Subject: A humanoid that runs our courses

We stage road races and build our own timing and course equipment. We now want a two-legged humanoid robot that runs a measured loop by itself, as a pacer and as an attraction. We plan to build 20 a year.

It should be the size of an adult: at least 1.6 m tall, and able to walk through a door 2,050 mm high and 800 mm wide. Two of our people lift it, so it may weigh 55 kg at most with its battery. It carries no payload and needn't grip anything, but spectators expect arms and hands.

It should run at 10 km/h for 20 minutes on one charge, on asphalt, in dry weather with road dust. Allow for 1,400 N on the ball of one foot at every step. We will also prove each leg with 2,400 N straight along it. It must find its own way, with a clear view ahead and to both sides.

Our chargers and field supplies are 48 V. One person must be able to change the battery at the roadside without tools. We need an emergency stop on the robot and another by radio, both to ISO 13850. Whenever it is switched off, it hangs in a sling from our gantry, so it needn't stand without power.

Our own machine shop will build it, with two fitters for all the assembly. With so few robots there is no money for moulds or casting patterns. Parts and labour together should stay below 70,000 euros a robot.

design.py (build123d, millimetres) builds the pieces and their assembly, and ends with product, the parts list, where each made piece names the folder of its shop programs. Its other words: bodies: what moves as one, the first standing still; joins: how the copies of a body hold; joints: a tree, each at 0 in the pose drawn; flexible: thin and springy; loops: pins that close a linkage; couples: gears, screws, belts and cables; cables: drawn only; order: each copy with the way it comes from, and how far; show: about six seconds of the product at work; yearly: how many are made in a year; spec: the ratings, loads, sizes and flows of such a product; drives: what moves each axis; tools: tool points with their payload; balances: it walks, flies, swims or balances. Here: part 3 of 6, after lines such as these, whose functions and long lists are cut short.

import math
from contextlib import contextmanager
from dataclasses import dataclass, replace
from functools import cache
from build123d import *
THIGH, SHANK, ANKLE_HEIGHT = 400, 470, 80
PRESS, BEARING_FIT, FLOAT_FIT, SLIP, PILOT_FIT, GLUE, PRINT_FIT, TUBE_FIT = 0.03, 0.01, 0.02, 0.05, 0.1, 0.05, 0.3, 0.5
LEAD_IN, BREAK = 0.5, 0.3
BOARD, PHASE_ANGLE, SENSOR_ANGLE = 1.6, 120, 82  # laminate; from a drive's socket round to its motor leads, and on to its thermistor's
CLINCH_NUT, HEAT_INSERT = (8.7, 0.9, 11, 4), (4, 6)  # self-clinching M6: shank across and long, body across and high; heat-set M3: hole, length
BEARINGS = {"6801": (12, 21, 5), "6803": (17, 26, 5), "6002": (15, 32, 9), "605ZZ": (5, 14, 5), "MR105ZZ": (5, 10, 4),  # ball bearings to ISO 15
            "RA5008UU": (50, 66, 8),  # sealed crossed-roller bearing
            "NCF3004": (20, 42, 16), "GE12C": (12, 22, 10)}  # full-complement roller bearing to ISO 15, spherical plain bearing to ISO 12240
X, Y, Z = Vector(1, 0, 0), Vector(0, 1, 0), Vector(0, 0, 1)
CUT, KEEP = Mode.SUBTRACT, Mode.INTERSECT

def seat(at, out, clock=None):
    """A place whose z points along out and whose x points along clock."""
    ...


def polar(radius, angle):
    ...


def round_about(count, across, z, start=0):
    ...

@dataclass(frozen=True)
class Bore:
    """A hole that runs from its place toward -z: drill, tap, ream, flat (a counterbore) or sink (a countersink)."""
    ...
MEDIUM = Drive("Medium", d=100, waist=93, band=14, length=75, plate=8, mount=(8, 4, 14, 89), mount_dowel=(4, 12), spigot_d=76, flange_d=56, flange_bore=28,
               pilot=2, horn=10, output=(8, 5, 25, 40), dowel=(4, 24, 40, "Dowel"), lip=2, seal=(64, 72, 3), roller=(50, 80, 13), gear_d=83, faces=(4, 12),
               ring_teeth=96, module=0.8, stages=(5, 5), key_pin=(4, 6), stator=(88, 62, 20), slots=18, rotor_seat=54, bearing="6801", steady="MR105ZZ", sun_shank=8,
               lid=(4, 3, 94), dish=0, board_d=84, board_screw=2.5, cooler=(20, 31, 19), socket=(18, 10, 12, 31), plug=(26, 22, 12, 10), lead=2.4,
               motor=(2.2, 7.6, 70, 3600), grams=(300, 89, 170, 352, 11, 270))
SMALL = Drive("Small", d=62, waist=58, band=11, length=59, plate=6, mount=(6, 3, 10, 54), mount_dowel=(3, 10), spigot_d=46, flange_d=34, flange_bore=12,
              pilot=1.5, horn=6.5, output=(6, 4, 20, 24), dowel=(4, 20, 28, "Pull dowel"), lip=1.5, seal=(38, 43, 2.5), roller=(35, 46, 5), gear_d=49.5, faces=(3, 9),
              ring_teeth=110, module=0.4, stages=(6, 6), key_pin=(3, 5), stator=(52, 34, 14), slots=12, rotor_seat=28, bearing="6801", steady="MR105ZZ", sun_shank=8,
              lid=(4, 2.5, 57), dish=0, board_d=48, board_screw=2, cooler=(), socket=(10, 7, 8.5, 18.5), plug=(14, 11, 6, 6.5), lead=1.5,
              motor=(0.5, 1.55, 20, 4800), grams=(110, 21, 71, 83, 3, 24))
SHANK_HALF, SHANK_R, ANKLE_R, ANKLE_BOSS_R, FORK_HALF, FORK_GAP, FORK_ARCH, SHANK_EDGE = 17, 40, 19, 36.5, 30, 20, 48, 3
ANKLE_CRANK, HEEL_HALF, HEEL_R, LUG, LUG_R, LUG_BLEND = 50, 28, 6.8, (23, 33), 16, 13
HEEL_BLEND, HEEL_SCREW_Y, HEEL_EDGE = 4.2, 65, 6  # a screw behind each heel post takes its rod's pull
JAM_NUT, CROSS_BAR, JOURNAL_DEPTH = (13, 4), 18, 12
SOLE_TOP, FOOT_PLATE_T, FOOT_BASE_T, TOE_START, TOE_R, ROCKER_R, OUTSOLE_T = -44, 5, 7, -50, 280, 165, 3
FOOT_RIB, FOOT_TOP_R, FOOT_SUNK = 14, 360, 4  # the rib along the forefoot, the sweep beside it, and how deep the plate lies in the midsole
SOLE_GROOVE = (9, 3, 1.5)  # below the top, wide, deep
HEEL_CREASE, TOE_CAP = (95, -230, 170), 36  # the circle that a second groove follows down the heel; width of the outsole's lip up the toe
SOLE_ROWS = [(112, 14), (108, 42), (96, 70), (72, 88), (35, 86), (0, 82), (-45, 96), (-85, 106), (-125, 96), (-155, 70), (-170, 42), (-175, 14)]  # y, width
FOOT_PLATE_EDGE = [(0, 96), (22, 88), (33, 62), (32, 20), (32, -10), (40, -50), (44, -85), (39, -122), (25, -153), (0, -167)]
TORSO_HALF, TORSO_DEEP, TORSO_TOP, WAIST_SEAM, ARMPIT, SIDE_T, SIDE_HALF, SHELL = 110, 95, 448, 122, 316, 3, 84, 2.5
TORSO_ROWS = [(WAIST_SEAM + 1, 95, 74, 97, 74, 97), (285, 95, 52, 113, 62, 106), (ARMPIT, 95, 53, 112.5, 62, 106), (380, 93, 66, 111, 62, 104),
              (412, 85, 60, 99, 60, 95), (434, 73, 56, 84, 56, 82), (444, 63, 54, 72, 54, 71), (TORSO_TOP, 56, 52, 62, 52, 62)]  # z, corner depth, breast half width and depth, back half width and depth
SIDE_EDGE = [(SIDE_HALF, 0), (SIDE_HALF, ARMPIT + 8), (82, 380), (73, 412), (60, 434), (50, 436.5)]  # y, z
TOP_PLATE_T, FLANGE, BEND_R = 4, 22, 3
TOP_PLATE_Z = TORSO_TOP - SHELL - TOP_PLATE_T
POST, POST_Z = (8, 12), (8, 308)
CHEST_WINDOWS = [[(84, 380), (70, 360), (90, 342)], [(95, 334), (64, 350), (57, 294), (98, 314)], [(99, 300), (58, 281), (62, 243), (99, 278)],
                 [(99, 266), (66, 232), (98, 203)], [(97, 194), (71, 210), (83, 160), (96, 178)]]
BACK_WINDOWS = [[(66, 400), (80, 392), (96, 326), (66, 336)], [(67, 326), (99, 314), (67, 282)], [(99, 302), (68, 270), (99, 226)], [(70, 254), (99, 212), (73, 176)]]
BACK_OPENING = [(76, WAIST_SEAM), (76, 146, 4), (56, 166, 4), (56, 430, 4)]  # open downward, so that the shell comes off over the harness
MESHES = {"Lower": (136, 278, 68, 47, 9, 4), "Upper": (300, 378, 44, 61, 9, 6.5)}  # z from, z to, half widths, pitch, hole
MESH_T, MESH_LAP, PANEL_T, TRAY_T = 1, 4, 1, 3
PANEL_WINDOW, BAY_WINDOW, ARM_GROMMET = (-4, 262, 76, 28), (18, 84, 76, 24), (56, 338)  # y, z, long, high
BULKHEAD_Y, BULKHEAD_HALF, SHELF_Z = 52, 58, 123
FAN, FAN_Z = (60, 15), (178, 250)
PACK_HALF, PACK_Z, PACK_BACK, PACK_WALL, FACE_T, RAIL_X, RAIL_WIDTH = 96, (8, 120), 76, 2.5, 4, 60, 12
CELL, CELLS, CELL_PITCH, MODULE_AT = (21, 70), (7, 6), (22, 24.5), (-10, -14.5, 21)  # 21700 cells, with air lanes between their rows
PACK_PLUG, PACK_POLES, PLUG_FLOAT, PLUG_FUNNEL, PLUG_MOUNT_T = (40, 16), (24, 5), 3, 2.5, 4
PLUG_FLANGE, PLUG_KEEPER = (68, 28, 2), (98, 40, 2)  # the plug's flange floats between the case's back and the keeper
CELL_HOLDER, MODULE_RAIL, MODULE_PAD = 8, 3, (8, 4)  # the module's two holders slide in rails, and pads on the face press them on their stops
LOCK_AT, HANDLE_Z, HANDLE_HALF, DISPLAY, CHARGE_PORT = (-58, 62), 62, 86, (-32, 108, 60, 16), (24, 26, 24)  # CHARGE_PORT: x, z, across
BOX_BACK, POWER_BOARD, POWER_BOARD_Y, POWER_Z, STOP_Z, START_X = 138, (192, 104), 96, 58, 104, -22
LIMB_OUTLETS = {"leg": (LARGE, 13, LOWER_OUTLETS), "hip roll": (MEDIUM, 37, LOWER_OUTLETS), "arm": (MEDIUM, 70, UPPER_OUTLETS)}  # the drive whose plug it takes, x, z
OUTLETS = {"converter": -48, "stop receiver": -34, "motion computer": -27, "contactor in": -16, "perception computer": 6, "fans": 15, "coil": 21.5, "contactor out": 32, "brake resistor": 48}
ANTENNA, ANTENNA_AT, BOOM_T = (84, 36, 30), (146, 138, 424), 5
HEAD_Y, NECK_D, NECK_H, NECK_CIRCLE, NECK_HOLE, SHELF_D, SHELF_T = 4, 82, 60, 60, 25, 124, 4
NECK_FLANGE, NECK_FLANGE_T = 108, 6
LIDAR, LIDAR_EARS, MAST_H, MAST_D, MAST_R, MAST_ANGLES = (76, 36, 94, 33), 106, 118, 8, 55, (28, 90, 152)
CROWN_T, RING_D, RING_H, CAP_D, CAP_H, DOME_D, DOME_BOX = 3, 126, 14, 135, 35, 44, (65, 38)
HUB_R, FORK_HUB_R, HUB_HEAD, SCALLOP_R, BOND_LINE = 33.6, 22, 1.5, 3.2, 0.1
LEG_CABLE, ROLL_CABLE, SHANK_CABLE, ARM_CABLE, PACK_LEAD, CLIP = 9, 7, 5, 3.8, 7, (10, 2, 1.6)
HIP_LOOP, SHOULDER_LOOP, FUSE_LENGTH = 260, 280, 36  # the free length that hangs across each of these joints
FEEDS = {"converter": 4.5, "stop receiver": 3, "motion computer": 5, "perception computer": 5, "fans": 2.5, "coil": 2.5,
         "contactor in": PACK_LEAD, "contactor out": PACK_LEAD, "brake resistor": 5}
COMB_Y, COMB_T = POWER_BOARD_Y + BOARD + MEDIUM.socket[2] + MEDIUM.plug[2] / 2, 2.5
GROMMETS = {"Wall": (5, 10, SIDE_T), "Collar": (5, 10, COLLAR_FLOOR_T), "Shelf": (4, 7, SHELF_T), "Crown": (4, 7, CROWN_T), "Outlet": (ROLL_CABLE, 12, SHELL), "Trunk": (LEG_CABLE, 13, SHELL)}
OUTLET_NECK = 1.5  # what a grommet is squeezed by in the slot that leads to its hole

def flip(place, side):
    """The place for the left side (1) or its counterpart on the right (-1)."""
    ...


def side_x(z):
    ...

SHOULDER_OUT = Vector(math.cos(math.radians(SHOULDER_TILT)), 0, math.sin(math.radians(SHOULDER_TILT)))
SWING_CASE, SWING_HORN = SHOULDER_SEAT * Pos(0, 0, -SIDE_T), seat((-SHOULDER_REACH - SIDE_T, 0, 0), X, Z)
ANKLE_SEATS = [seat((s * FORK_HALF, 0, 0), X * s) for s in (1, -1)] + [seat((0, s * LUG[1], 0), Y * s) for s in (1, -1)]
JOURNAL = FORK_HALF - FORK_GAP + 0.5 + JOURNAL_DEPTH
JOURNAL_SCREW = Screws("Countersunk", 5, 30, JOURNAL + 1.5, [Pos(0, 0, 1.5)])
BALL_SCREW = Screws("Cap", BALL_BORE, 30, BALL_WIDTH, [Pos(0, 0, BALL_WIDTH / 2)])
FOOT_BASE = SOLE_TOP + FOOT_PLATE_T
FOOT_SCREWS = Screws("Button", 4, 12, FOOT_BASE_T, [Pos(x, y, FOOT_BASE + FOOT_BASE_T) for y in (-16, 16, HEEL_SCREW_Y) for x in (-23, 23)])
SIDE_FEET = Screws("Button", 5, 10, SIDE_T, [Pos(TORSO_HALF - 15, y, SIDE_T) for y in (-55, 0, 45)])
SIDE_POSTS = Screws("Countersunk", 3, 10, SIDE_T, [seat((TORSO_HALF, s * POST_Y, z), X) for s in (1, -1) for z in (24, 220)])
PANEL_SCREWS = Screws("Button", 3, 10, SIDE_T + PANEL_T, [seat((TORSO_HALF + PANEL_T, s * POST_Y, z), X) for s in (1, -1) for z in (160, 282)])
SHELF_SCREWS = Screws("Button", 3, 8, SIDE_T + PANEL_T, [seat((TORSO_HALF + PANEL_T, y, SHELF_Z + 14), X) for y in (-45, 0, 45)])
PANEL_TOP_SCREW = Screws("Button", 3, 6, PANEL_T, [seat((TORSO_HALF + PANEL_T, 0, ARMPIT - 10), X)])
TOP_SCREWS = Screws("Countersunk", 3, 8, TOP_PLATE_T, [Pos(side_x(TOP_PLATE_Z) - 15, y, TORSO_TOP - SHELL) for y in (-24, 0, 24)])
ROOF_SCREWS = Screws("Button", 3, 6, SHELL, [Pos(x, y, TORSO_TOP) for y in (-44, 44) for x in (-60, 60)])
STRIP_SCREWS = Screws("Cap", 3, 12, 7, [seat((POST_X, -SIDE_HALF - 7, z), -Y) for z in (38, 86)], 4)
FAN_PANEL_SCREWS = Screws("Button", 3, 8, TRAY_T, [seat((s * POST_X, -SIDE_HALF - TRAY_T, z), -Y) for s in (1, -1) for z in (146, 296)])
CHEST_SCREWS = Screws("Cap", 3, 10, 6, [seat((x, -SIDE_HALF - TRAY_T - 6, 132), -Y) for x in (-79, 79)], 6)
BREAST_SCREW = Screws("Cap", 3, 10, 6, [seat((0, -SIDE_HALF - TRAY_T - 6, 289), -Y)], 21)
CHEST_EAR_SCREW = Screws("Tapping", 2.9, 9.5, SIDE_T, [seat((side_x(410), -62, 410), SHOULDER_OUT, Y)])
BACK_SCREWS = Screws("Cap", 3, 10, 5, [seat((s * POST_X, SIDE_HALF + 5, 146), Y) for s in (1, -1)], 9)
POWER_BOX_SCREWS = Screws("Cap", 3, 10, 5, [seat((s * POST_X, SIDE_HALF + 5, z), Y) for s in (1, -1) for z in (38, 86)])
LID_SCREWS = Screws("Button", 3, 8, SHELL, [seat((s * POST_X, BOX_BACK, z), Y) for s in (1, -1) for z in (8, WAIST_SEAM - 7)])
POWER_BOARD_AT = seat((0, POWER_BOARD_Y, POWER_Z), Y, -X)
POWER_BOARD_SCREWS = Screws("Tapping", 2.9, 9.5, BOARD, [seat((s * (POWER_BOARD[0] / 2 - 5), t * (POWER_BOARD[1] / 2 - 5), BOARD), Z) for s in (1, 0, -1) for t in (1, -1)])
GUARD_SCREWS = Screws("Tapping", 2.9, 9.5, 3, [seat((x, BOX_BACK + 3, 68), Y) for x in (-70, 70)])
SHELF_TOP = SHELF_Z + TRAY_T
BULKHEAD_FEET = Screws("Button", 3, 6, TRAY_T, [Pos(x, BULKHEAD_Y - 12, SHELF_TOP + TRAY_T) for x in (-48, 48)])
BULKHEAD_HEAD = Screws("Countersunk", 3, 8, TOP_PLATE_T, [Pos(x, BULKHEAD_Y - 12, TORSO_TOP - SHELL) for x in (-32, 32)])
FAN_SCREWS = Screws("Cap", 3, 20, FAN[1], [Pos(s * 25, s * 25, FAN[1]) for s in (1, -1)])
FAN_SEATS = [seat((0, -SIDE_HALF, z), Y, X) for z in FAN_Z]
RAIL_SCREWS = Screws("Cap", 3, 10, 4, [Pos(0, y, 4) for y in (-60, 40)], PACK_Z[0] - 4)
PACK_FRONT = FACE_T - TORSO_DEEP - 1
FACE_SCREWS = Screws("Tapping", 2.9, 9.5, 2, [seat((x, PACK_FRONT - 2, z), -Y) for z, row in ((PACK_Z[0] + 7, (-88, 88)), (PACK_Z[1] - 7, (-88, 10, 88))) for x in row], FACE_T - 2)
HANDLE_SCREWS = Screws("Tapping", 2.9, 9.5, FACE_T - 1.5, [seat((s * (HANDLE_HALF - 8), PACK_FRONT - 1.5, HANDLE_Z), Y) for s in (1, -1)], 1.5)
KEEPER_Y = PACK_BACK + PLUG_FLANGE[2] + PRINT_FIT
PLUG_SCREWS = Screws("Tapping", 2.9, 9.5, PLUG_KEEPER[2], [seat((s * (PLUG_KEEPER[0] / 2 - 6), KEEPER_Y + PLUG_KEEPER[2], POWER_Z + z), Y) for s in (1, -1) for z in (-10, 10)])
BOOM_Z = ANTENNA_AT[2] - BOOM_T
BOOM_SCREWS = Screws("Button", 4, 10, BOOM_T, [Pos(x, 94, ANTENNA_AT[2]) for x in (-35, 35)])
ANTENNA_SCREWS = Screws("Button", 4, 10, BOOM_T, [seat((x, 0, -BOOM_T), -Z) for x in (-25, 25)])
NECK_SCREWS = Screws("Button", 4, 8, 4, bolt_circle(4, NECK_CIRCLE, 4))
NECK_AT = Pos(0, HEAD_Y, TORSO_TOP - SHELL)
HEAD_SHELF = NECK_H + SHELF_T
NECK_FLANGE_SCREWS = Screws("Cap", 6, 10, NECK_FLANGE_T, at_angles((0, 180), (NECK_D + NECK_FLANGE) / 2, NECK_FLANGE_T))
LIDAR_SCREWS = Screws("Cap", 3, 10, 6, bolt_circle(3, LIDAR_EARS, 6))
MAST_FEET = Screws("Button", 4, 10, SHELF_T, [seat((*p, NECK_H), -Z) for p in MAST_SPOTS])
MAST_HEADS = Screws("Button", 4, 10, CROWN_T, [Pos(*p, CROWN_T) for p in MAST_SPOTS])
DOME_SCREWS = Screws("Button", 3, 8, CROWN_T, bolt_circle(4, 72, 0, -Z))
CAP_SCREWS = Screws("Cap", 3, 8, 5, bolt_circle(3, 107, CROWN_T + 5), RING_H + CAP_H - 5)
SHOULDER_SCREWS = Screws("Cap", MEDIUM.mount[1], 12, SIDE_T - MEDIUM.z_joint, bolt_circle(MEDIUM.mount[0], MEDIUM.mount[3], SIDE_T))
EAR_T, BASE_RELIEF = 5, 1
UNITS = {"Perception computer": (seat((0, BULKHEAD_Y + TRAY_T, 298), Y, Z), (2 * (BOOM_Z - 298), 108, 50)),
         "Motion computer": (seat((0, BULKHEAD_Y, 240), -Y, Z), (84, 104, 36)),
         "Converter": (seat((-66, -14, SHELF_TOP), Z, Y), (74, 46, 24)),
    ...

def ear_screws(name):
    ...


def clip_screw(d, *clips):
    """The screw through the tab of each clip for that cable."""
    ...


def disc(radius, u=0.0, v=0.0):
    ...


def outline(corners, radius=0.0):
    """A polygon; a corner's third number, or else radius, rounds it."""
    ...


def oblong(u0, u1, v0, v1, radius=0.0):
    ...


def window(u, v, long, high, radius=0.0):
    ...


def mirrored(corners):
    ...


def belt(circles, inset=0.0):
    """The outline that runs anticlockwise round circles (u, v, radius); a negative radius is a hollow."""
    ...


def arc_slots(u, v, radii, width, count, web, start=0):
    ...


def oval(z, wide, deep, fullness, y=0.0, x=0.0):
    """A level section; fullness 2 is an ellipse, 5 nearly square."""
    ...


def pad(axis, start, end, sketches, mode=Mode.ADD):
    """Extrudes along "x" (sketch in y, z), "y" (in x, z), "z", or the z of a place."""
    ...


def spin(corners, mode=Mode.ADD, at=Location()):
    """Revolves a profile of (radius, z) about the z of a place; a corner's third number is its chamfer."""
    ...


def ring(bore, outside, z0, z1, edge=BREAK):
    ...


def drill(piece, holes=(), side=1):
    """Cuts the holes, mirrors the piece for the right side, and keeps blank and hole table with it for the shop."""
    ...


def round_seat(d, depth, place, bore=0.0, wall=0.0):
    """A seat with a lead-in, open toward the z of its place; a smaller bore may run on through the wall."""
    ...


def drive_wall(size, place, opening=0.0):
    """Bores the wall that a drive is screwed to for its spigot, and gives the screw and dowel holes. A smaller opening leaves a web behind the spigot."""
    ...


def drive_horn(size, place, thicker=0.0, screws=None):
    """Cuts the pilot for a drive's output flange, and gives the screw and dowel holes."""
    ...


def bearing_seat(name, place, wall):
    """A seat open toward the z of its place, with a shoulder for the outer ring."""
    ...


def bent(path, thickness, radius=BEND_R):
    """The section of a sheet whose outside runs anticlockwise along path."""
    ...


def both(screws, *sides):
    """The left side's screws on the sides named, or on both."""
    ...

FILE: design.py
def make_ankle_cross():
    half = CROSS_BAR / 2
    arm = [(half, -LUG[0] + 0.5, 1), (half, -half, 4.2), (FORK_GAP - 0.5, -half, 1), (FORK_GAP - 0.5, half, 1), (half, half, 4.2), (half, LUG[0] - 0.5, 1)]
    with BuildPart() as cross:
        pad("z", -half, half, outline(arm + mirrored(arm)))
        for place in ANKLE_SEATS:
            round_seat(BEARINGS["GE12C"][0] - BEARING_FIT, JOURNAL_DEPTH, place * Pos(0, 0, JOURNAL_DEPTH - JOURNAL))
        return drill(cross, [h for p in ANKLE_SEATS[::2] for h in JOURNAL_SCREW.at(p).tapped(2 * (p.position.length - JOURNAL))])


def make_ankle_journal():
    r = (BEARINGS["GE12C"][0] + BEARING_FIT) / 2
    with BuildPart() as journal:
        spin([(0, 1.5), (r + 2, 1.5, BREAK), (r + 2, 0), (r, 0), (r, -JOURNAL, LEAD_IN), (0, -JOURNAL)])
        return drill(journal, JOURNAL_SCREW.clear())


def make_foot_bracket():
    top, post, back = FOOT_BASE + FOOT_BASE_T, ANKLE_CRANK + HEEL_R, HEEL_SCREW_Y + HEEL_EDGE
    with BuildPart() as bracket:
        pad("z", FOOT_BASE, top, outline([(-HEEL_HALF, -47, 12), (HEEL_HALF, -47, 12), (HEEL_HALF, back, HEEL_EDGE), (-HEEL_HALF, back, HEEL_EDGE)]))
        pad("z", FOOT_BASE, top, window(0, 0, 30, 32, 8.5), CUT)
        for s in (1, -1):
            pad("y", s * LUG[0], s * LUG[1], disc(LUG_R) + oblong(-LUG_R, LUG_R, top, 0))
            pad("x", s * 16, s * HEEL_HALF, disc(HEEL_R, ANKLE_CRANK) + oblong(ANKLE_CRANK - HEEL_R, post, top, 0))
            pad("x", s * 16, s * HEEL_HALF, oblong(post, post + HEEL_BLEND, top, top + HEEL_BLEND) - disc(HEEL_BLEND, post + HEEL_BLEND, top + HEEL_BLEND))
        pad("x", -LUG_R, LUG_R, oblong(-LUG[1] - LUG_BLEND, -LUG[1], top, top + LUG_BLEND) - disc(LUG_BLEND, -LUG[1] - LUG_BLEND, top + LUG_BLEND))
        for place in ANKLE_SEATS[2:]:
            bearing_seat("GE12C", place, LUG[1] - LUG[0])
        heels = [Bore(seat((s * HEEL_HALF, ANKLE_CRANK, 0), X * s), "tap", BALL_SCREW.m, HEEL_HALF - 16, True) for s in (1, -1)]
        return drill(bracket, FOOT_SCREWS.clear() + heels)


def under_rocker(z, radius, heel_lift=0.0):
    """Side view of all below a line that is level at z and curves up toward the toe."""
    toe = SOLE_ROWS[-1][0] - 5
    tip = (toe, z + radius - math.sqrt(radius ** 2 - (toe - TOE_START) ** 2))
    with BuildSketch() as sketch:
        with BuildLine():
            TangentArc((TOE_START, z), tip, tangent=(-1, 0))
            Polyline(tip, (toe, -120), (120, -120), (120, z + heel_lift))
            if heel_lift:
                TangentArc((60, z), (120, z + heel_lift), tangent=(1, 0))
            Line((60 if heel_lift else 120, z), (TOE_START, z))
        make_face()
    return sketch.sketch


def foot_last():
    """The foot plate's outline, from its curved underside up to the ankle."""
    with BuildPart() as last:
        with BuildSketch(Plane.XY.offset(-ANKLE_HEIGHT)):
            with BuildLine():
                Spline(*FOOT_PLATE_EDGE, *mirrored(FOOT_PLATE_EDGE)[1:-1], periodic=True)
            make_face()
        extrude(amount=ANKLE_HEIGHT, dir=Z)
        pad("x", -60, 60, under_rocker(SOLE_TOP - FOOT_SUNK, TOE_R + FOOT_SUNK), CUT)
    return last.part


def make_foot_plate():
    """It is thickest under the bracket, and thins toward the toe beside a rib."""
    above = oblong(SOLE_ROWS[-1][0], TOE_START, FOOT_BASE, 0)
    with BuildPart() as plate:
        add(foot_last())
        pad("x", -60, 60, under_rocker(FOOT_BASE, TOE_R - FOOT_PLATE_T), KEEP)
        for s in (1, -1):
            pad("x", s * FOOT_RIB / 2, s * 60, above - under_rocker(FOOT_BASE, FOOT_TOP_R), CUT)
        return drill(plate, FOOT_SCREWS.tapped(FOOT_PLATE_T + FOOT_SUNK))


def sole_form():
    rise = lambda y: max(TOE_START - y, 0) ** 2 / 390
    loft([Plane.XZ * oval(-y, wide, 62, 3.2, -64 + rise(y)) for y, wide in SOLE_ROWS])


def toe_cap():
    """Side view of the lip that the outsole turns up round the toe."""
    toe = SOLE_ROWS[-1][0]
    top = SOLE_TOP + TOE_R - math.sqrt(TOE_R ** 2 - (toe - TOE_START) ** 2)
    return oblong(toe - 1, toe + 7, SOLE_TOP, top + 6, 2) - under_rocker(-ANKLE_HEIGHT, ROCKER_R)


def make_midsole():
    below, wide, deep = SOLE_GROOVE
    with BuildPart() as sole:
        sole_form()
        core = sole.part.transform_geometry(Matrix([[1 - deep / 45, 0, 0, 0], [0, 1 - deep / 140, 0, 0], [0, 0, 1, 0]]))
        y, z, r = HEEL_CREASE
        pad("x", -70, 70, disc(r, y, z) - disc(r - wide, y, z), CUT)
        pad("x", -70, 70, under_rocker(SOLE_TOP - below, TOE_R + below) - under_rocker(SOLE_TOP - below - wide, TOE_R + below + wide), CUT)
        add(core)
        pad("x", -70, 70, under_rocker(SOLE_TOP, TOE_R), KEEP)
        add(foot_last(), mode=CUT)
        pad("x", -TOE_CAP / 2, TOE_CAP / 2, toe_cap(), CUT)
        pad("x", -70, 70, under_rocker(OUTSOLE_T - ANKLE_HEIGHT, ROCKER_R - OUTSOLE_T, 9), CUT)
    return sole.part


def make_outsole():
    with BuildPart() as tread:
        sole_form()
        pad("x", -70, 70, under_rocker(OUTSOLE_T - ANKLE_HEIGHT, ROCKER_R - OUTSOLE_T, 9), KEEP)
        pad("x", -70, 70, under_rocker(-ANKLE_HEIGHT, ROCKER_R, 9), CUT)
        pad("z", -ANKLE_HEIGHT, 0, oblong(-11, 11, -110, 130, 10), CUT)
        pad("x", -TOE_CAP / 2, TOE_CAP / 2, toe_cap())
    return tread.part


# Torso frame
SIDE_PATH = [(TORSO_HALF - FLANGE, 0), (TORSO_HALF, 0), (TORSO_HALF, ARMPIT), (side_x(TOP_PLATE_Z), TOP_PLATE_Z), (side_x(TOP_PLATE_Z) - FLANGE, TOP_PLATE_Z)]
INNER_HALF = TORSO_HALF - SIDE_T
SHELF_PATH = [(-INNER_HALF, SHELF_Z + FLANGE), (-INNER_HALF, SHELF_Z), (INNER_HALF, SHELF_Z), (INNER_HALF, SHELF_Z + FLANGE)]
BULKHEAD_PATH = [(BULKHEAD_Y + TRAY_T - FLANGE, SHELF_TOP), (BULKHEAD_Y + TRAY_T, SHELF_TOP), (BULKHEAD_Y + TRAY_T, TOP_PLATE_Z), (BULKHEAD_Y + TRAY_T - FLANGE, TOP_PLATE_Z)]
GROMMET_SEAT = seat((side_x(ARM_GROMMET[1]), *ARM_GROMMET), SHOULDER_OUT)
OUTLET_SEATS = {name: seat((x, POWER_BOARD_Y + BOARD + size.socket[2] + size.plug[2] / 2, 1), -Z) for name, (size, x, _) in zip(("Trunk", "Outlet"), LIMB_OUTLETS.values())}
LOCK_SEAT, STOP_SEAT, START_SEAT = seat((TORSO_HALF, *LOCK_AT), X), *(seat((x, BOX_BACK + SIDE_T, STOP_Z), Y) for x in (0, START_X))


def unit_holes(*names, through=TRAY_T):
    return [h for n in names for h in ear_screws(n).at(UNITS[n][0]).tapped(through)]

def make_side_frame(side):
    slope = [(y, (z - ARMPIT) / SHOULDER_OUT.X) for y, z in (*SIDE_EDGE[1:], (SIDE_EDGE[-1][0], 460), (SIDE_HALF, 460))]
    with BuildPart() as frame:
        pad("y", -SIDE_HALF, SIDE_HALF, bent(SIDE_PATH, SIDE_T))
        pad(seat((TORSO_HALF, 0, ARMPIT), SHOULDER_OUT, Y), -2 * FLANGE, 1, [outline(slope), outline(mirrored(slope))], CUT)
        pad("x", 0, TORSO_HALF, [oblong(s * 70, s * SIDE_HALF, 0, 7) for s in (1, -1)], CUT)
        pad("x", 90, TORSO_HALF, [window(*BAY_WINDOW, 3), oblong(-64, 64, 152, 220, 10), oblong(-64, 64, 240, 300, 10)], CUT)
        pad(SWING_CASE, 0, SIDE_T, disc(MEDIUM.spigot_d / 2 + PILOT_FIT), CUT)
        pad(GROMMET_SEAT, -SIDE_T, 0, disc(GROMMETS["Wall"][1] / 2), CUT)
        holes = SIDE_FEET.clear() + SIDE_POSTS.clear() + SHELF_SCREWS.passing(PANEL_T) + PANEL_SCREWS.passing(PANEL_T) + TOP_SCREWS.tapped(SIDE_T)
        holes += SHOULDER_SCREWS.at(SWING_CASE).clear(SIDE_T) + MEDIUM.mount_dowels().at(SWING_CASE).sliding(SIDE_T) + PANEL_TOP_SCREW.tapped(SIDE_T)
        holes += [Bore(LOCK_SEAT, "drill", CLINCH_NUT[0], SIDE_T, True), *CHEST_EAR_SCREW.clear()]
        holes += [replace(h, place=flip(h.place, side)) for h in unit_holes("Stop receiver" if side < 0 else "Brake resistor", through=SIDE_T)]
        return drill(frame, holes, side)


def make_side_panel(side):
    with BuildPart() as panel:
        pad("x", TORSO_HALF, TORSO_HALF + PANEL_T, oblong(-SIDE_HALF, SIDE_HALF, WAIST_SEAM + 1, ARMPIT - 4, 3) - window(*PANEL_WINDOW, 3))
        receiver = both(ear_screws("Stop receiver").at(UNITS["Stop receiver"][0]), -1).passing(EAR_T)
        return drill(panel, PANEL_SCREWS.clear() + PANEL_TOP_SCREW.clear() + SHELF_SCREWS.clear() + receiver * (side < 0), side)


def make_corner_post():
    with BuildPart() as post:
        pad("z", *POST_Z, window(0, 0, *POST))
        heights = lambda *sets: sorted({round(p.position.Z) for screws in sets for p in screws.seats})
        across = [Bore(seat((POST[0] / 2, 0, z), X), "tap", 3, POST[0], True) for z in heights(SIDE_POSTS, PANEL_SCREWS)]
        along = [Bore(seat((0, POST[1] / 2, z), Y), "tap", 3, POST[1], True) for z in heights(STRIP_SCREWS, FAN_PANEL_SCREWS)]
        return drill(post, across + along)


def make_shelf():
    with BuildPart() as shelf:
        pad("y", -68, 68, bent(SHELF_PATH, TRAY_T))
        pad("z", SHELF_Z, SHELF_TOP, [oblong(-34, 34, 4, 26, 5), oblong(-34, 34, -60, -42, 5)], CUT)
        access = [Bore(Pos(s.position.X, s.position.Y, SHELF_TOP), "drill", 7, TRAY_T, True) for s in both(SIDE_FEET).seats]  # for the driver
        return drill(shelf, access + both(SHELF_SCREWS).tapped(TRAY_T) + BULKHEAD_FEET.tapped(TRAY_T) + unit_holes("Converter", "Contactor", "Inertial unit"))


def make_bulkhead():
    edge = [(BULKHEAD_HALF, SHELF_Z), (BULKHEAD_HALF, 410), (39, 428), (39, TORSO_TOP)]
    with BuildPart() as bulkhead:
        pad("x", -BULKHEAD_HALF, BULKHEAD_HALF, bent(BULKHEAD_PATH, TRAY_T))
        pad("y", 0, 60, outline(edge + mirrored(edge)), KEEP)
        pad("y", BULKHEAD_Y, 60, [oblong(-48, 48, 138, 174, 6), oblong(-36, 36, 304, 416, 8)], CUT)
        return drill(bulkhead, BULKHEAD_FEET.clear() + BULKHEAD_HEAD.tapped(TRAY_T) + unit_holes("Perception computer", "Motion computer"))


def make_top_plate():
    with BuildPart() as plate:
        pad("z", TOP_PLATE_Z, TOP_PLATE_Z + TOP_PLATE_T, window(0, 0, 2 * round(side_x(TORSO_TOP)), 2 * SIDE_EDGE[-1][0], 3) - disc(NECK_HOLE / 2, 0, HEAD_Y))
        return drill(plate, both(TOP_SCREWS).clear() + BULKHEAD_HEAD.clear() + ROOF_SCREWS.tapped(TOP_PLATE_T) + [h for s in (NECK_SCREWS, NECK_FLANGE_SCREWS) for h in s.at(NECK_AT).tapped(TOP_PLATE_T)])


def make_fan_panel():
    with BuildPart() as panel:
        with BuildSketch(Plane.XZ.offset(SIDE_HALF)):
            add(oblong(0.5 - INNER_HALF, INNER_HALF - 0.5, SHELF_Z + 2, POST_Z[1] - 4, 3))
            with Locations([(0, z) for z in FAN_Z]):
                Circle(FAN[0] / 2 - 2, mode=CUT)
            with Locations([(s * (46 + 11 * k + 5.5 * (row % 2)), 160 + 9.5 * row) for s in (1, -1) for row in range(14) for k in range(5 - row % 2)]):
                RegularPolygon(4.8, 6, rotation=30, mode=CUT)
        extrude(amount=TRAY_T)
        return drill(panel, FAN_PANEL_SCREWS.clear() + CHEST_SCREWS.tapped(TRAY_T) + BREAST_SCREW.tapped(TRAY_T) + [h for p in FAN_SEATS for h in FAN_SCREWS.at(p).tapped(TRAY_T)])


# Torso shells
def torso_form(wall=0.0, mode=Mode.ADD):
    sections = []
    for k, (z, corner, breast, ahead, back, behind) in enumerate(TORSO_ROWS):
        lean = wall * (1.4 if z > 420 else 1)
        half = [(breast, lean - ahead, 12), (side_x(z) - wall, lean - corner, 8 - wall), (side_x(z) - wall, corner - lean, 8 - wall), (back, behind - lean, 12)]
        drop = wall if k in (0, len(TORSO_ROWS) - 1) else 0.4 * wall * (z > 440)
        sections.append(Plane.XY.offset(z - drop) * outline(half + mirrored(half)).face())
    return loft(sections, ruled=True, mode=mode)


def torso_shell(toward):
    """The front (-1) or back (1) half of the skin, open for the side frames and the neck."""
    edge = [(y + PRINT_FIT, z + PRINT_FIT) for y, z in SIDE_EDGE] + [(SIDE_EDGE[-1][0] + PRINT_FIT, TORSO_TOP - SHELL)]
    torso_form()
    torso_form(SHELL, CUT)
    pad("y", toward * 0.2, toward * 130, oblong(-120, 120, 0, 460), KEEP)
    pad("x", -120, 120, outline(edge + mirrored(edge)), CUT)
    pad("z", TOP_PLATE_Z, TORSO_TOP, disc(NECK_FLANGE / 2 + PRINT_FIT, 0, HEAD_Y) + window(0, HEAD_Y / 2, NECK_FLANGE + 2 * PRINT_FIT, HEAD_Y), CUT)


def mesh_seat(name):
    """The middle of a mesh's outer face on the breast, and its length up the slope."""
    def breast(z):
        a, b = next((a, b) for a, b in zip(TORSO_ROWS, TORSO_ROWS[1:]) if a[0] <= z <= b[0])
        return Vector(0, 0.4 - a[3] - (b[3] - a[3]) * (z - a[0]) / (b[0] - a[0]), z)
    low, high = map(breast, MESHES[name][:2])
    return seat((low + high) / 2, X.cross(high - low), X), (high - low).length


def mesh_outline(name, inset=0.0):
    (_, _, below, above, _, _), half = MESHES[name], mesh_seat(name)[1] / 2 - inset
    edge = [(below - inset, -half), (above - inset, half)]
    return outline(edge + mirrored(edge), 6 - inset)


def make_chest_shell():
    with BuildPart() as chest:
        torso_shell(-1)
        pad("y", -130, -SIDE_HALF - 2, [outline(c, 2.5) for w in CHEST_WINDOWS for c in (w, mirrored(w))], CUT)
        for name in MESHES:
            pad(mesh_seat(name)[0], -MESH_T, 3, mesh_outline(name, -PRINT_FIT), CUT)
            pad(mesh_seat(name)[0], -6, 0, mesh_outline(name, MESH_LAP), CUT)
        pad("y", -SIDE_HALF - TRAY_T, -TORSO_DEEP - 1, [disc(4.6, s.position.X, s.position.Z) for s in CHEST_SCREWS.seats])
        pad(BREAST_SCREW.seats[0], -BREAST_SCREW.grip, BREAST_SCREW.sunk - SHELL, disc(4.6))
        for place in both(CHEST_EAR_SCREW).seats:
            add(pad(place, -SIDE_T - 10, -SIDE_T, disc(5) + oblong(-40, 0, -5, 5), Mode.PRIVATE) & torso_form(1, Mode.PRIVATE))
        return drill(chest, CHEST_SCREWS.clear() + BREAST_SCREW.clear() + both(CHEST_EAR_SCREW).tapped(10) + ROOF_SCREWS.clear()[:2])


def make_chest_mesh(name):
    (_, _, below, above, pitch, hole), long = MESHES[name], mesh_seat(name)[1]
    step = pitch * math.sin(math.radians(60))
    rows = int((long / 2 - MESH_LAP - hole / 2) / step)
    spots = [(pitch * (k + row % 2 / 2), step * row) for row in range(-rows, rows + 1) for k in range(-9, 9)]
    with BuildPart() as mesh:
        with BuildSketch():
            add(mesh_outline(name))
            with Locations([(u, v) for u, v in spots if abs(u) < (below + above) / 2 + (above - below) * v / long - MESH_LAP - hole / 2]):
                RegularPolygon(hole / 2, 6, major_radius=False, rotation=30, mode=CUT)
        extrude(amount=-MESH_T)
        return drill(mesh)


def make_back_shell():
    with BuildPart() as back:
        torso_shell(1)
        pad("y", SIDE_HALF + 2, 130, [outline(c, 2.5) for w in BACK_WINDOWS for c in (w, mirrored(w))], CUT)
        pad("y", 60, 130, outline(BACK_OPENING + mirrored(BACK_OPENING)), CUT)
        pad("y", SIDE_HALF, TORSO_DEEP - 1.6, [disc(4.2, s.position.X, s.position.Z) for s in BACK_SCREWS.seats])
        return drill(back, BACK_SCREWS.clear() + ROOF_SCREWS.clear()[2:])


def make_corner_strip(side):
    with BuildPart() as strip:
        pad("z", 0, WAIST_SEAM, outline([(62, -SIDE_HALF), (62, -TORSO_DEEP), (TORSO_HALF, -TORSO_DEEP, 8), (TORSO_HALF, -SIDE_HALF)]))
        pad("y", -SIDE_HALF, -TORSO_DEEP, oblong(0, PACK_HALF + 2.5, PACK_Z[0] - 1, 140, 2), CUT)
        return drill(strip, STRIP_SCREWS.clear(), side)


# Battery
MODULE = (CELLS[0] * CELL_PITCH[0] + 4, CELLS[1] * CELL_PITCH[1] + 1, CELL[1] + 12)
PACK_INSIDE, MODULE_TOP, TERMINAL_X = PACK_BACK - PACK_WALL, MODULE_AT[2] + MODULE[2], 23
PACK_FAN = seat((PACK_HALF - PACK_WALL, BAY_WINDOW[0], 62), -X, Y)
HOLDER_Z = [MODULE_AT[2] + z for z in (CELL_HOLDER / 2, CELL[1])]
MODULE_CORNERS = [(MODULE_AT[0] + s * (MODULE[0] / 2 - MODULE_PAD[0]), z) for s in (1, -1) for z in HOLDER_Z]


def plug_outline(more=0.0):
    return window(0, POWER_Z, PACK_PLUG[0] + 2 * more, PACK_PLUG[1] + 2 * more, 3 + more)


def make_battery_rail():
    with BuildPart() as rail:
        pad("z", 0, PACK_Z[0], oblong(-RAIL_WIDTH / 2, RAIL_WIDTH / 2, -80, 70))
        return drill(rail, RAIL_SCREWS.clear())


def module_rails(side):
    """Along one side of the case: a rail beside each of the module's holders, a ledge over the upper one, and their webs to the walls."""
    edge, wall = MODULE_AT[0] + side * (MODULE[0] + PRINT_FIT) / 2, side * (PACK_HALF - 1)
    back, ledge, floor, roof = edge + MODULE_RAIL if side > 0 else wall, edge - side * 2 * MODULE_RAIL, PACK_Z[0] + 1, PACK_Z[1] - 1
    lower, upper = HOLDER_Z[0] + CELL_HOLDER / 2, HOLDER_Z[1] + CELL_HOLDER / 2 + PRINT_FIT
    pad("y", PACK_FRONT + 2, PACK_INSIDE, [oblong(edge, back, floor, lower), oblong(edge, back, upper - CELL_HOLDER, upper) + oblong(ledge, back, upper, upper + MODULE_RAIL)])
    for y in range(-76, 60, 42):
        pad("y", y, y + MODULE_RAIL, [oblong(edge, wall, floor, lower), oblong(ledge, wall, upper, roof)])


def make_battery_case():
    (low, high), guide = PACK_Z, RAIL_X - RAIL_WIDTH / 2 - 0.4
    with BuildPart() as case:
        pad("y", PACK_FRONT, PACK_BACK, oblong(-PACK_HALF, PACK_HALF, low, high, 4))
        chamfer(case.faces().sort_by(Axis.Y)[-1].edges(), 1)
        pad("y", PACK_FRONT, PACK_BACK - PACK_WALL, oblong(PACK_WALL - PACK_HALF, PACK_HALF - PACK_WALL, low + PACK_WALL, high - PACK_WALL, 1.5), CUT)
        pad("y", PACK_FRONT, PACK_FRONT + 14, [window(s.position.X, s.position.Z, 12, 10, 2) for s in FACE_SCREWS.seats])
        pad("y", PACK_BACK - PACK_WALL, PACK_BACK, plug_outline(PLUG_FLOAT), CUT)
        # The fan draws air through the left side's window and blows it between the cells to the right one; ribs close the ways round the module
        x, y, z = MODULE_AT
        pad(PACK_FAN, -PACK_WALL, 0, arc_slots(0, 0, (14, 20, 26), 4.2, 4, 2), CUT)
        pad("x", -PACK_HALF, PACK_WALL - PACK_HALF, [window(BAY_WINDOW[0] + 9 * k, 64, 5, 62, 2) for k in range(-5, 5)], CUT)
        baffle = x + MODULE[0] / 2 - 6
        pad("y", PACK_FRONT + 2, PACK_INSIDE, [oblong(u - 1, u + 1, low + 1, z) for u in (-72, x, baffle)] + [oblong(baffle - 1, baffle + 1, z + CELL[1] + 4 + PRINT_FIT, high - 1)])
        pad("y", y + MODULE[1] / 2, PACK_INSIDE, oblong(baffle - 1, baffle + 1, low + 1, high - 1))
        pad("y", y + MODULE[1] / 2, PACK_INSIDE, [window(*corner, MODULE_PAD[0], CELL_HOLDER + 1) for corner in MODULE_CORNERS])
        pad("y", PACK_INSIDE - 7, KEEPER_Y, [disc(5, s.position.X, s.position.Z) for s in PLUG_SCREWS.seats])
        for s in (1, -1):
            module_rails(s)
            pad("x", s * (PACK_HALF - 4), s * (PACK_HALF + 2.2), oblong(-84, LOCK_AT[0] + 10, LOCK_AT[1] - 10, LOCK_AT[1] + 10, 3))
            pad("z", low - 3, low, outline([(s * x, y) for x, y in ((guide - 4, -80), (guide, -80), (guide, 60), (guide - 2, 72), (guide - 4, 72))]))  # between the rails
            pad("x", s * (PACK_HALF - 9), s * (PACK_HALF - 5), outline([(-66, high), (-66, SHELF_Z - 0.5), (56, SHELF_Z - 0.5), (66, high)]))  # under the shelf
        return drill(case, FACE_SCREWS.tapped() + PLUG_SCREWS.tapped() + [Bore(seat((s * (PACK_HALF + 2.2), *LOCK_AT), X * s), "flat", 4 + PRINT_FIT, 5) for s in (1, -1)])


def make_battery_face():
    with BuildPart() as face:
        pad("y", PACK_FRONT - FACE_T, PACK_FRONT, oblong(-PACK_HALF - 1.5, PACK_HALF + 1.5, *PACK_Z, 2) - [window(*DISPLAY, 1), disc((CHARGE_PORT[2] + PRINT_FIT) / 2, *CHARGE_PORT[:2])])
        return drill(face, FACE_SCREWS.clear() + HANDLE_SCREWS.clear())


def make_battery_handle():
    y = PACK_FRONT - FACE_T
    half = [(HANDLE_HALF - 30, y - 11, 8), (HANDLE_HALF - 16, y, 0), (HANDLE_HALF, y, 0), (HANDLE_HALF, y - 10, 3), (HANDLE_HALF - 28, y - 19, 20)]
    with BuildPart() as handle:
        pad("z", HANDLE_Z - 10, HANDLE_Z + 10, outline(half + mirrored(half)))
        pad("y", y - 20, y, window(0, HANDLE_Z, 2 * HANDLE_HALF - 0.5, 19.5, 4), KEEP)
        return drill(handle, HANDLE_SCREWS.tapped())


def make_charge_display():
    x, z, long, high = DISPLAY
    with BuildPart() as display:
        pad("y", PACK_FRONT - FACE_T - 0.5, PACK_FRONT, window(x, z, long - PRINT_FIT, high - PRINT_FIT, 1))
        pad("y", PACK_FRONT, PACK_FRONT + 5, window(x, z, long + 8, high + 1))
        pad("y", PACK_FRONT - FACE_T - 1.5, PACK_FRONT, disc(4.5, x - 16, z))
    return display.part


def make_charge_socket():
    """Its cap lies flush, and is turned by a folding ring."""
    x, z, across = CHARGE_PORT
    r, at = across / 2, seat((x, PACK_FRONT, z), -Y, X + Z)
    with BuildPart() as socket:
        spin([(0, -14), (8, -14), (8, -2), (r + 2, -2), (r + 2, 0), (r, 0), (r, FACE_T + 0.5, LEAD_IN), (0, FACE_T + 0.5)], at=at)
        pad(at, FACE_T - 1, FACE_T + 0.5, [disc(r - 1.5) - disc(r - 2.3), disc(r - 5) & oblong(-r, r, 1.5, r), oblong(4 - r, r - 4, -2, -1)], CUT)
    return socket.part


def make_cell_module():
    """Thirty-nine cells between their holders, with the management board and its terminals on top. Three places stay empty for the charge socket."""
    wide, deep, high = MODULE
    at, gap = Pos(MODULE_AT), (CELL_PITCH[0] / 2, CELL_PITCH[1] - deep / 2)
    with BuildPart() as module:
        with BuildSketch(Plane(at)):
            with Locations([spot for spot in GridLocations(*CELL_PITCH, *CELLS).local_locations if spot.position.X < gap[0] or spot.position.Y > gap[1]]):
                Circle(CELL[0] / 2)
        extrude(amount=CELL[1] + 2)
        for z in (0, CELL[1] - CELL_HOLDER / 2):
            pad(at, z, z + CELL_HOLDER, window(0, 0, wide, deep, 4) - oblong(gap[0] + 1, wide / 2 - 12, -deep, gap[1]))
        pad(at, 0, CELL[1], oblong(wide / 2 - 7, wide / 2 - 6, -deep / 2, gap[1]))
        pad(at, CELL[1], high, oblong(-60, 60, gap[1], deep / 2 - 16, 2))
        pad(at, high, high + 9, [window(s * TERMINAL_X - MODULE_AT[0], deep / 2 - 26, 10, 12, 1) for s in (1, -1)])
    return module.part


def make_battery_plug():
    """Its flange slides between the case's back and the keeper, and its tail sits in rubber, so that it finds the socket by itself."""
    with BuildPart() as plug:
        pad("y", PACK_INSIDE - 13, POWER_BOARD_Y - 3, plug_outline())
        chamfer(plug.faces().sort_by(Axis.Y)[-1].edges(), 1)
        pad("y", PACK_BACK, PACK_BACK + PLUG_FLANGE[2], window(0, POWER_Z, *PLUG_FLANGE[:2], 4))
    return plug.part


def make_plug_keeper():
    """It takes the pull of unplugging."""
    with BuildPart() as keeper:
        pad("y", KEEPER_Y, KEEPER_Y + PLUG_KEEPER[2], window(0, POWER_Z, *PLUG_KEEPER[:2], 5) - plug_outline(PLUG_FLOAT + PLUG_FUNNEL + 1.5))
        return drill(keeper, PLUG_SCREWS.clear())


def make_plug_mount():
    with BuildPart() as mount:
        pad("y", PACK_INSIDE - PLUG_MOUNT_T, PACK_INSIDE, plug_outline(10) - plug_outline(-0.4))
        return drill(mount)


def make_buffer(across, high):
    with BuildPart() as buffer:
        spin([(0, 0), (across / 2, 0), (3 * across / 8, high, across / 16), (0, high)])
    return buffer.part


def make_battery_socket():
    """The pack stops on its buffers before the plug reaches the floor of the funnel."""
    mouth = POWER_BOARD_Y - 16
    with BuildPart() as socket:
        pad("y", mouth, POWER_BOARD_Y, plug_outline(PLUG_FUNNEL + 1))
        pad("y", mouth, POWER_BOARD_Y - 1.5, plug_outline(SLIP), CUT)
        chamfer(socket.faces().sort_by(Axis.Y)[0].inner_wires()[0].edges(), PLUG_FUNNEL)
    return socket.part


def make_battery_lock():
    tip = PACK_HALF - 1.5 - TORSO_HALF
    with BuildPart() as plunger:
        spin([(0, tip), (2, tip, LEAD_IN), (2, -9), (3, -9), (3, 0), (5.5, 0), (5.5, 4), (3, 4), (3, 7), (8, 8), (8, 13, 1), (0, 13)])
    return plunger.part


# Electrics
def box_outline(inset=0.0):
    return oblong(inset - TORSO_HALF, TORSO_HALF - inset, 1 + inset, WAIST_SEAM - inset, 5 - inset)


def outlet_slots(play=0.0):
    """From each outlet in the floor to the lid, whose tongues close them: a plug goes in and out with its cable and grommet."""
    with BuildSketch() as sketch:
        for name, place in OUTLET_SEATS.items():
            x, y, _ = place.position
            with Locations((x, y), (-x, y)):
                Rectangle(GROMMETS[name][1] - OUTLET_NECK - play, BOX_BACK - y, align=(Align.CENTER, Align.MIN))
    return sketch.sketch


def outlet_holes():
    return [Bore(flip(place, s), "drill", GROMMETS[name][1], SHELL, True) for name, place in OUTLET_SEATS.items() for s in (1, -1)]


def make_power_box():
    """A tray that is open toward the back: with the lid off, every plug, stud and fuse faces the fitter."""
    board, floor, rebate = POWER_BOARD_SCREWS.at(POWER_BOARD_AT), SIDE_HALF + SHELL, BOX_BACK - SHELL
    bosses = lambda screws, r: [disc(r, s.position.X, s.position.Z) for s in screws.seats]
    with BuildPart() as box:
        pad("y", SIDE_HALF, BOX_BACK, box_outline())
        fillet(box.faces().sort_by(Axis.Y)[-1].edges(), 1.5)
        pad("y", floor, rebate, box_outline(SHELL), CUT)
        pad("y", rebate, BOX_BACK, box_outline(SHELL - 0.8), CUT)
        pad("y", floor, SIDE_HALF + POWER_BOX_SCREWS.grip, bosses(POWER_BOX_SCREWS, 5))
        pad("y", floor, rebate, [window(s.position.X, s.position.Z, 10, 10, 3) for s in LID_SCREWS.seats])
        pad("y", floor, POWER_BOARD_Y, bosses(board, 3.7))
        pad("y", SIDE_HALF, floor, plug_outline(PLUG_FUNNEL + 1.5), CUT)
        pad("z", WAIST_SEAM - SHELL, WAIST_SEAM, window(0, COMB_Y, 154, 10, 4), CUT)
        pad("z", 1, 1 + SHELL, outlet_slots(), CUT)
        return drill(box, POWER_BOX_SCREWS.clear() + board.tapped() + outlet_holes() + LID_SCREWS.inserts())


def make_power_box_lid():
    with BuildPart() as lid:
        pad("y", BOX_BACK - SHELL, BOX_BACK, box_outline(SHELL - 0.8 + PRINT_FIT / 2) - [disc(8.2, 0, STOP_Z), disc(6.2, START_X, STOP_Z)])
        pad("y", BOX_BACK - 11, BOX_BACK - 1, [disc(3.7, s.position.X, s.position.Z) for s in GUARD_SCREWS.seats])
        pad("z", 1, 1 + SHELL, outlet_slots(PRINT_FIT))
        return drill(lid, LID_SCREWS.clear() + GUARD_SCREWS.tapped() + outlet_holes())


def make_heat_insert():
    with BuildPart() as insert:
        pad("z", -HEAT_INSERT[1], 0, disc(HEAT_INSERT[0] / 2) - disc(LID_SCREWS.m / 2))
    return insert.part


def make_cable_comb():
    """It closes the whole slot in the power box's roof, and seals round each lead."""
    leads = [(OUTLETS[name], d) for name, d in FEEDS.items()] + [(s * LIMB_OUTLETS["arm"][1], ARM_CABLE) for s in (1, -1)]
    with BuildPart() as comb:
        pad("z", WAIST_SEAM - SHELL - COMB_T, WAIST_SEAM - SHELL, window(0, COMB_Y, 168, 22, 3) - [disc(d / 2 - 0.2, x, COMB_Y) for x, d in leads])
        return drill(comb)


def make_power_box_guard():
    half = [(104, 54), (104, 82), (32, 82), (32, 118)]
    with BuildPart() as guard:
        pad("y", BOX_BACK, BOX_BACK + SIDE_T, outline(half + mirrored(half), 4))
        return drill(guard, [*GUARD_SCREWS.clear(), Bore(STOP_SEAT, "tap", 16, SIDE_T, True), Bore(START_SEAT, "tap", 12, SIDE_T, True)])  # M16 x 1 and M12 x 1 for the buttons


def make_stop_button():
    with BuildPart() as button:
        spin([(0, -20), (8, -20, LEAD_IN), (8, 0), (10, 0), (10, 4), (6, 4), (6, 8), (12, 8), (12, 15, 3), (0, 15)])
    return button.part


def make_start_button():
    with BuildPart() as button:
        spin([(0, -16), (6, -16, LEAD_IN), (6, 0), (7.5, 0), (7.5, 2, 1), (4.5, 2), (4.5, 3.5, LEAD_IN), (0, 3.5)])
    return button.part


def limb_outlet(limb, side):
    _, x, z = LIMB_OUTLETS[limb]
    return seat((side * x, POWER_BOARD_Y + BOARD, z), Y, Z)


def make_power_board():
    with BuildPart() as board:
        pad("z", 0, BOARD, window(0, 0, *POWER_BOARD) - [disc(1.6, s.position.X, s.position.Y) for s in POWER_BOARD_SCREWS.seats])
        pad("z", 0, BOARD, [disc(PACK_POLES[1] / 2, s * PACK_POLES[0] / 2) for s in (1, -1)], CUT)
        pad("z", 0, BOARD, [disc(size.poles()[0][2] / 2, s * x, z - POWER_Z + t * size.socket[0] / 4) for size, x, z in LIMB_OUTLETS.values() for s in (1, -1) for t in (1, -1)], CUT)
    return board.part


def make_unit(name):
    long, wide, high = UNITS[name][1]
    screws = ear_screws(name)
    with BuildPart() as unit:
        pad("z", 0, high, window(0, 0, long, wide, 16 if name == "Contactor" else 3))
        holes = screws.clear(EAR_T)
        if name == "Perception computer":
            pad("z", EAR_T, high, [window(s.position.X, s.position.Y, 10, 10) for s in screws.seats], CUT)
            pad("z", 0, BASE_RELIEF, window(0, 0, long, wide - 20), CUT)  # it stands on two rails, clear of screw tips in the bulkhead
            holes += [replace(h, kind="flat") for h in BOOM_SCREWS.at(UNITS[name][0].inverse()).tapped()]
        else:
            pad("z", 0, EAR_T, window(0, 0, long + 20, min(wide - 8, 24), 3))
        if "computer" in name or name in ("Converter", "Brake resistor"):
            bays = round(long / 80)
            with BuildSketch(Plane.XY.offset(high)):
                with GridLocations((long - 12) / bays, 8, bays, int(wide / 8) - 2):
                    Rectangle((long - 12) / bays - 8, 4)
            extrude(amount=-6, mode=CUT)
        if name == "Stop receiver":
            pad("z", high - 1, high, [disc(4, x) for x in (-28, 0, 28)], CUT)
        return drill(unit, holes)


def make_fan():
    size, deep = FAN
    with BuildPart() as fan:
        pad("z", 0, deep, window(0, 0, size, size, 4) - disc(size / 2 - 2))
        with BuildSketch(Plane.XY.offset(2)):
            Circle(12)
            with PolarLocations(19, 7):
                Rectangle(20.5, 2, rotation=25)
        extrude(amount=deep - 4)
        return drill(fan, FAN_SCREWS.clear())


def make_grommet(name):
    (bore, r), wall = (d / 2 for d in GROMMETS[name][:2]), GROMMETS[name][2]
    with BuildPart() as grommet:
        spin([(bore, 2), (r + 2, 2, 1), (r + 2, 0), (r, 0), (r, -wall), (r + 0.8, -wall), (r, -wall - 2), (bore, -wall - 2)])
    return grommet.part


def make_cable_clip(d):
    """A band and its cushion round the cable, which lies along x; the screw draws its two tabs together."""
    (long, wall, tab), screw = CLIP, clip_screw(d, Location())
    r, eye = d / 2 + wall, screw.seats[0].position.Y
    with BuildPart() as clip:
        pad("x", -long / 2, long / 2, disc(r, 0, r) - disc(d / 2, 0, r))
        pad("z", 0, tab, outline([(-long / 2, 0), (long / 2, 0), (long / 2, eye + 4, 3), (-long / 2, eye + 4, 3)]))
        return drill(clip, screw.clear())


def make_fuse_holder():
    with BuildPart() as holder:
        spin([(0, -FUSE_LENGTH / 2), (LEG_CABLE / 2, -FUSE_LENGTH / 2, 1), (LEG_CABLE / 2, FUSE_LENGTH / 2, 1), (0, FUSE_LENGTH / 2)], at=seat((0, 0, LEG_CABLE / 2 + CLIP[1]), X))
    return holder.part


def make_antenna_boom():
    x, y, _ = ANTENNA_AT
    half = [(46, 86), (46, y - 18), (70, y - 10), (x + 36, y - 10), (x + 36, y + 10)]
    with BuildPart() as boom:
        pad("z", BOOM_Z, BOOM_Z + BOOM_T, outline(half + mirrored(half), 5) - oblong(-32, 32, 106, y - 6, 6))
        return drill(boom, BOOM_SCREWS.clear() + both(ANTENNA_SCREWS.at(Pos(*ANTENNA_AT))).clear())


def make_antenna():
    with BuildPart() as antenna:
        pad("z", 0, ANTENNA[2], window(0, 0, *ANTENNA[:2], 5))
        fillet(antenna.faces().sort_by(Axis.Z)[-1].edges(), 2)
        return drill(antenna, [replace(h, kind="flat") for h in ANTENNA_SCREWS.tapped()])


# Head
HEAD_CABLE_ANGLE = 112
HEAD_CABLE, NECK_OUTLET = polar(MAST_R, HEAD_CABLE_ANGLE), round_about(1, NECK_D, 30, HEAD_CABLE_ANGLE)[0]

def make_neck():
    r = NECK_D / 2
    with BuildPart() as neck:
        spin([(NECK_HOLE / 2, 0, LEAD_IN), (r, 0, LEAD_IN), (r, NECK_H), (SHELF_D / 2, NECK_H, 1), (SHELF_D / 2, HEAD_SHELF, LEAD_IN), (r - 2, HEAD_SHELF, LEAD_IN), (r - 2, 4), (NECK_HOLE / 2, 4, LEAD_IN)])
        ways = [Bore(Pos(*HEAD_CABLE, HEAD_SHELF), "drill", GROMMETS["Shelf"][1], SHELF_T, True), Bore(NECK_OUTLET, "drill", GROMMETS["Wall"][1], 2.5, True)]
        return drill(neck, NECK_SCREWS.clear() + LIDAR_SCREWS.at(Pos(0, 0, HEAD_SHELF)).tapped(SHELF_T) + MAST_FEET.clear() + ways)


def make_neck_flange():
    with BuildPart() as flange:
        ring(NECK_D + PRINT_FIT, NECK_FLANGE, 0, NECK_FLANGE_T, LEAD_IN)
        return drill(flange, NECK_FLANGE_SCREWS.clear())


def make_lidar_base():
    with BuildPart() as lidar:
        pad("z", 0, LIDAR[1], disc(LIDAR[0] / 2))
        pad("z", 0, LIDAR_SCREWS.grip, disc(NECK_D / 2 + 2) + [belt([(0, 0, 20), (s.position.X, s.position.Y, 5)]) for s in LIDAR_SCREWS.seats])
        return drill(lidar, LIDAR_SCREWS.clear())


def make_lidar_top():
    with BuildPart() as lidar:
        spin([(0, LIDAR[1]), (LIDAR[2] / 2, LIDAR[1], 1), (LIDAR[2] / 2, LIDAR[1] + LIDAR[3], 2), (0, LIDAR[1] + LIDAR[3])])
    return lidar.part


def make_head_post():
    with BuildPart() as post:
        pad("z", 0, MAST_H, disc(MAST_D / 2))
        return drill(post, [Bore(p, "tap", MAST_FEET.m, 9) for p in (seat((0, 0, 0), -Z), Pos(0, 0, MAST_H))])


def make_crown_plate():
    with BuildPart() as plate:
        pad("z", 0, CROWN_T, disc(SHELF_D / 2) - [disc(DOME_D / 2 + 1), disc(GROMMETS["Crown"][1] / 2, *HEAD_CABLE)])
        return drill(plate, MAST_HEADS.clear() + DOME_SCREWS.clear() + CAP_SCREWS.tapped(CROWN_T))


def make_dome_lidar():
    with BuildPart() as lidar:
        with Locations((0, 0, 1)):
            Sphere(DOME_D / 2)
        pad("z", CROWN_T, CROWN_T + DOME_BOX[1], window(0, 0, DOME_BOX[0], DOME_BOX[0], 10))
        return drill(lidar, [replace(h, kind="flat") for h in DOME_SCREWS.tapped()])


def make_led_ring():
    with BuildPart() as lamps:
        pad("z", CROWN_T, CROWN_T + BOARD, disc(49) - disc(43))
        with BuildSketch(Plane.XY.offset(CROWN_T + BOARD)):
            with PolarLocations(46, 24):
                Rectangle(4, 4)
        extrude(amount=BOARD)
    return lamps.part


def make_light_ring():
    with BuildPart() as lens:
        ring(RING_D - 7, RING_D, CROWN_T, CROWN_T + RING_H)
    return lens.part


def make_head_cap():
    rim, r, spigot = CROWN_T + RING_H, CAP_D / 2, (RING_D - 7 - PRINT_FIT) / 2
    top = rim + CAP_H
    with BuildPart() as cap:
        spin([(0, top - 1), (34, top - 1), (35, top), (r, top, 2.5), (r, rim, 1), (spigot, rim), (spigot, rim - 3, LEAD_IN), (spigot - 2, rim - 3), (spigot - 2, rim + 2),
              (r - 2, rim + 2), (r - 2, top - 3, 1), (0, top - 3)])
        pad("z", CROWN_T, top - 2, [disc(4.3, s.position.X, s.position.Y) for s in CAP_SCREWS.seats])
        return drill(cap, CAP_SCREWS.clear())


# Arm
def scalloped(radius, count, more=0.0):
    return disc(radius + more) - [disc(SCALLOP_R - more, *polar(radius, 360 * k / count)) for k in range(count)]


def make_shoulder_hub():
    with BuildPart() as hub:
        pad("z", MEDIUM.z_out - MEDIUM.pilot, MEDIUM.z_out + MEDIUM.horn, scalloped(HUB_R, 8))
        return drill(hub, drive_horn(MEDIUM, Location()))


def make_barrel_plate():
    with BuildPart() as plate:
        pad("z", 0, SMALL.plate, scalloped(HUB_R, 6))
        return drill(plate, drive_wall(SMALL, Location()))


def flange_way():
    """The output flange's pilot, open toward +y, so that the barrel slides into its fork sideways."""
    r = (SMALL.flange_d + PILOT_FIT) / 2
    return belt([(0, 0, r), (0, 60, r + 2)])
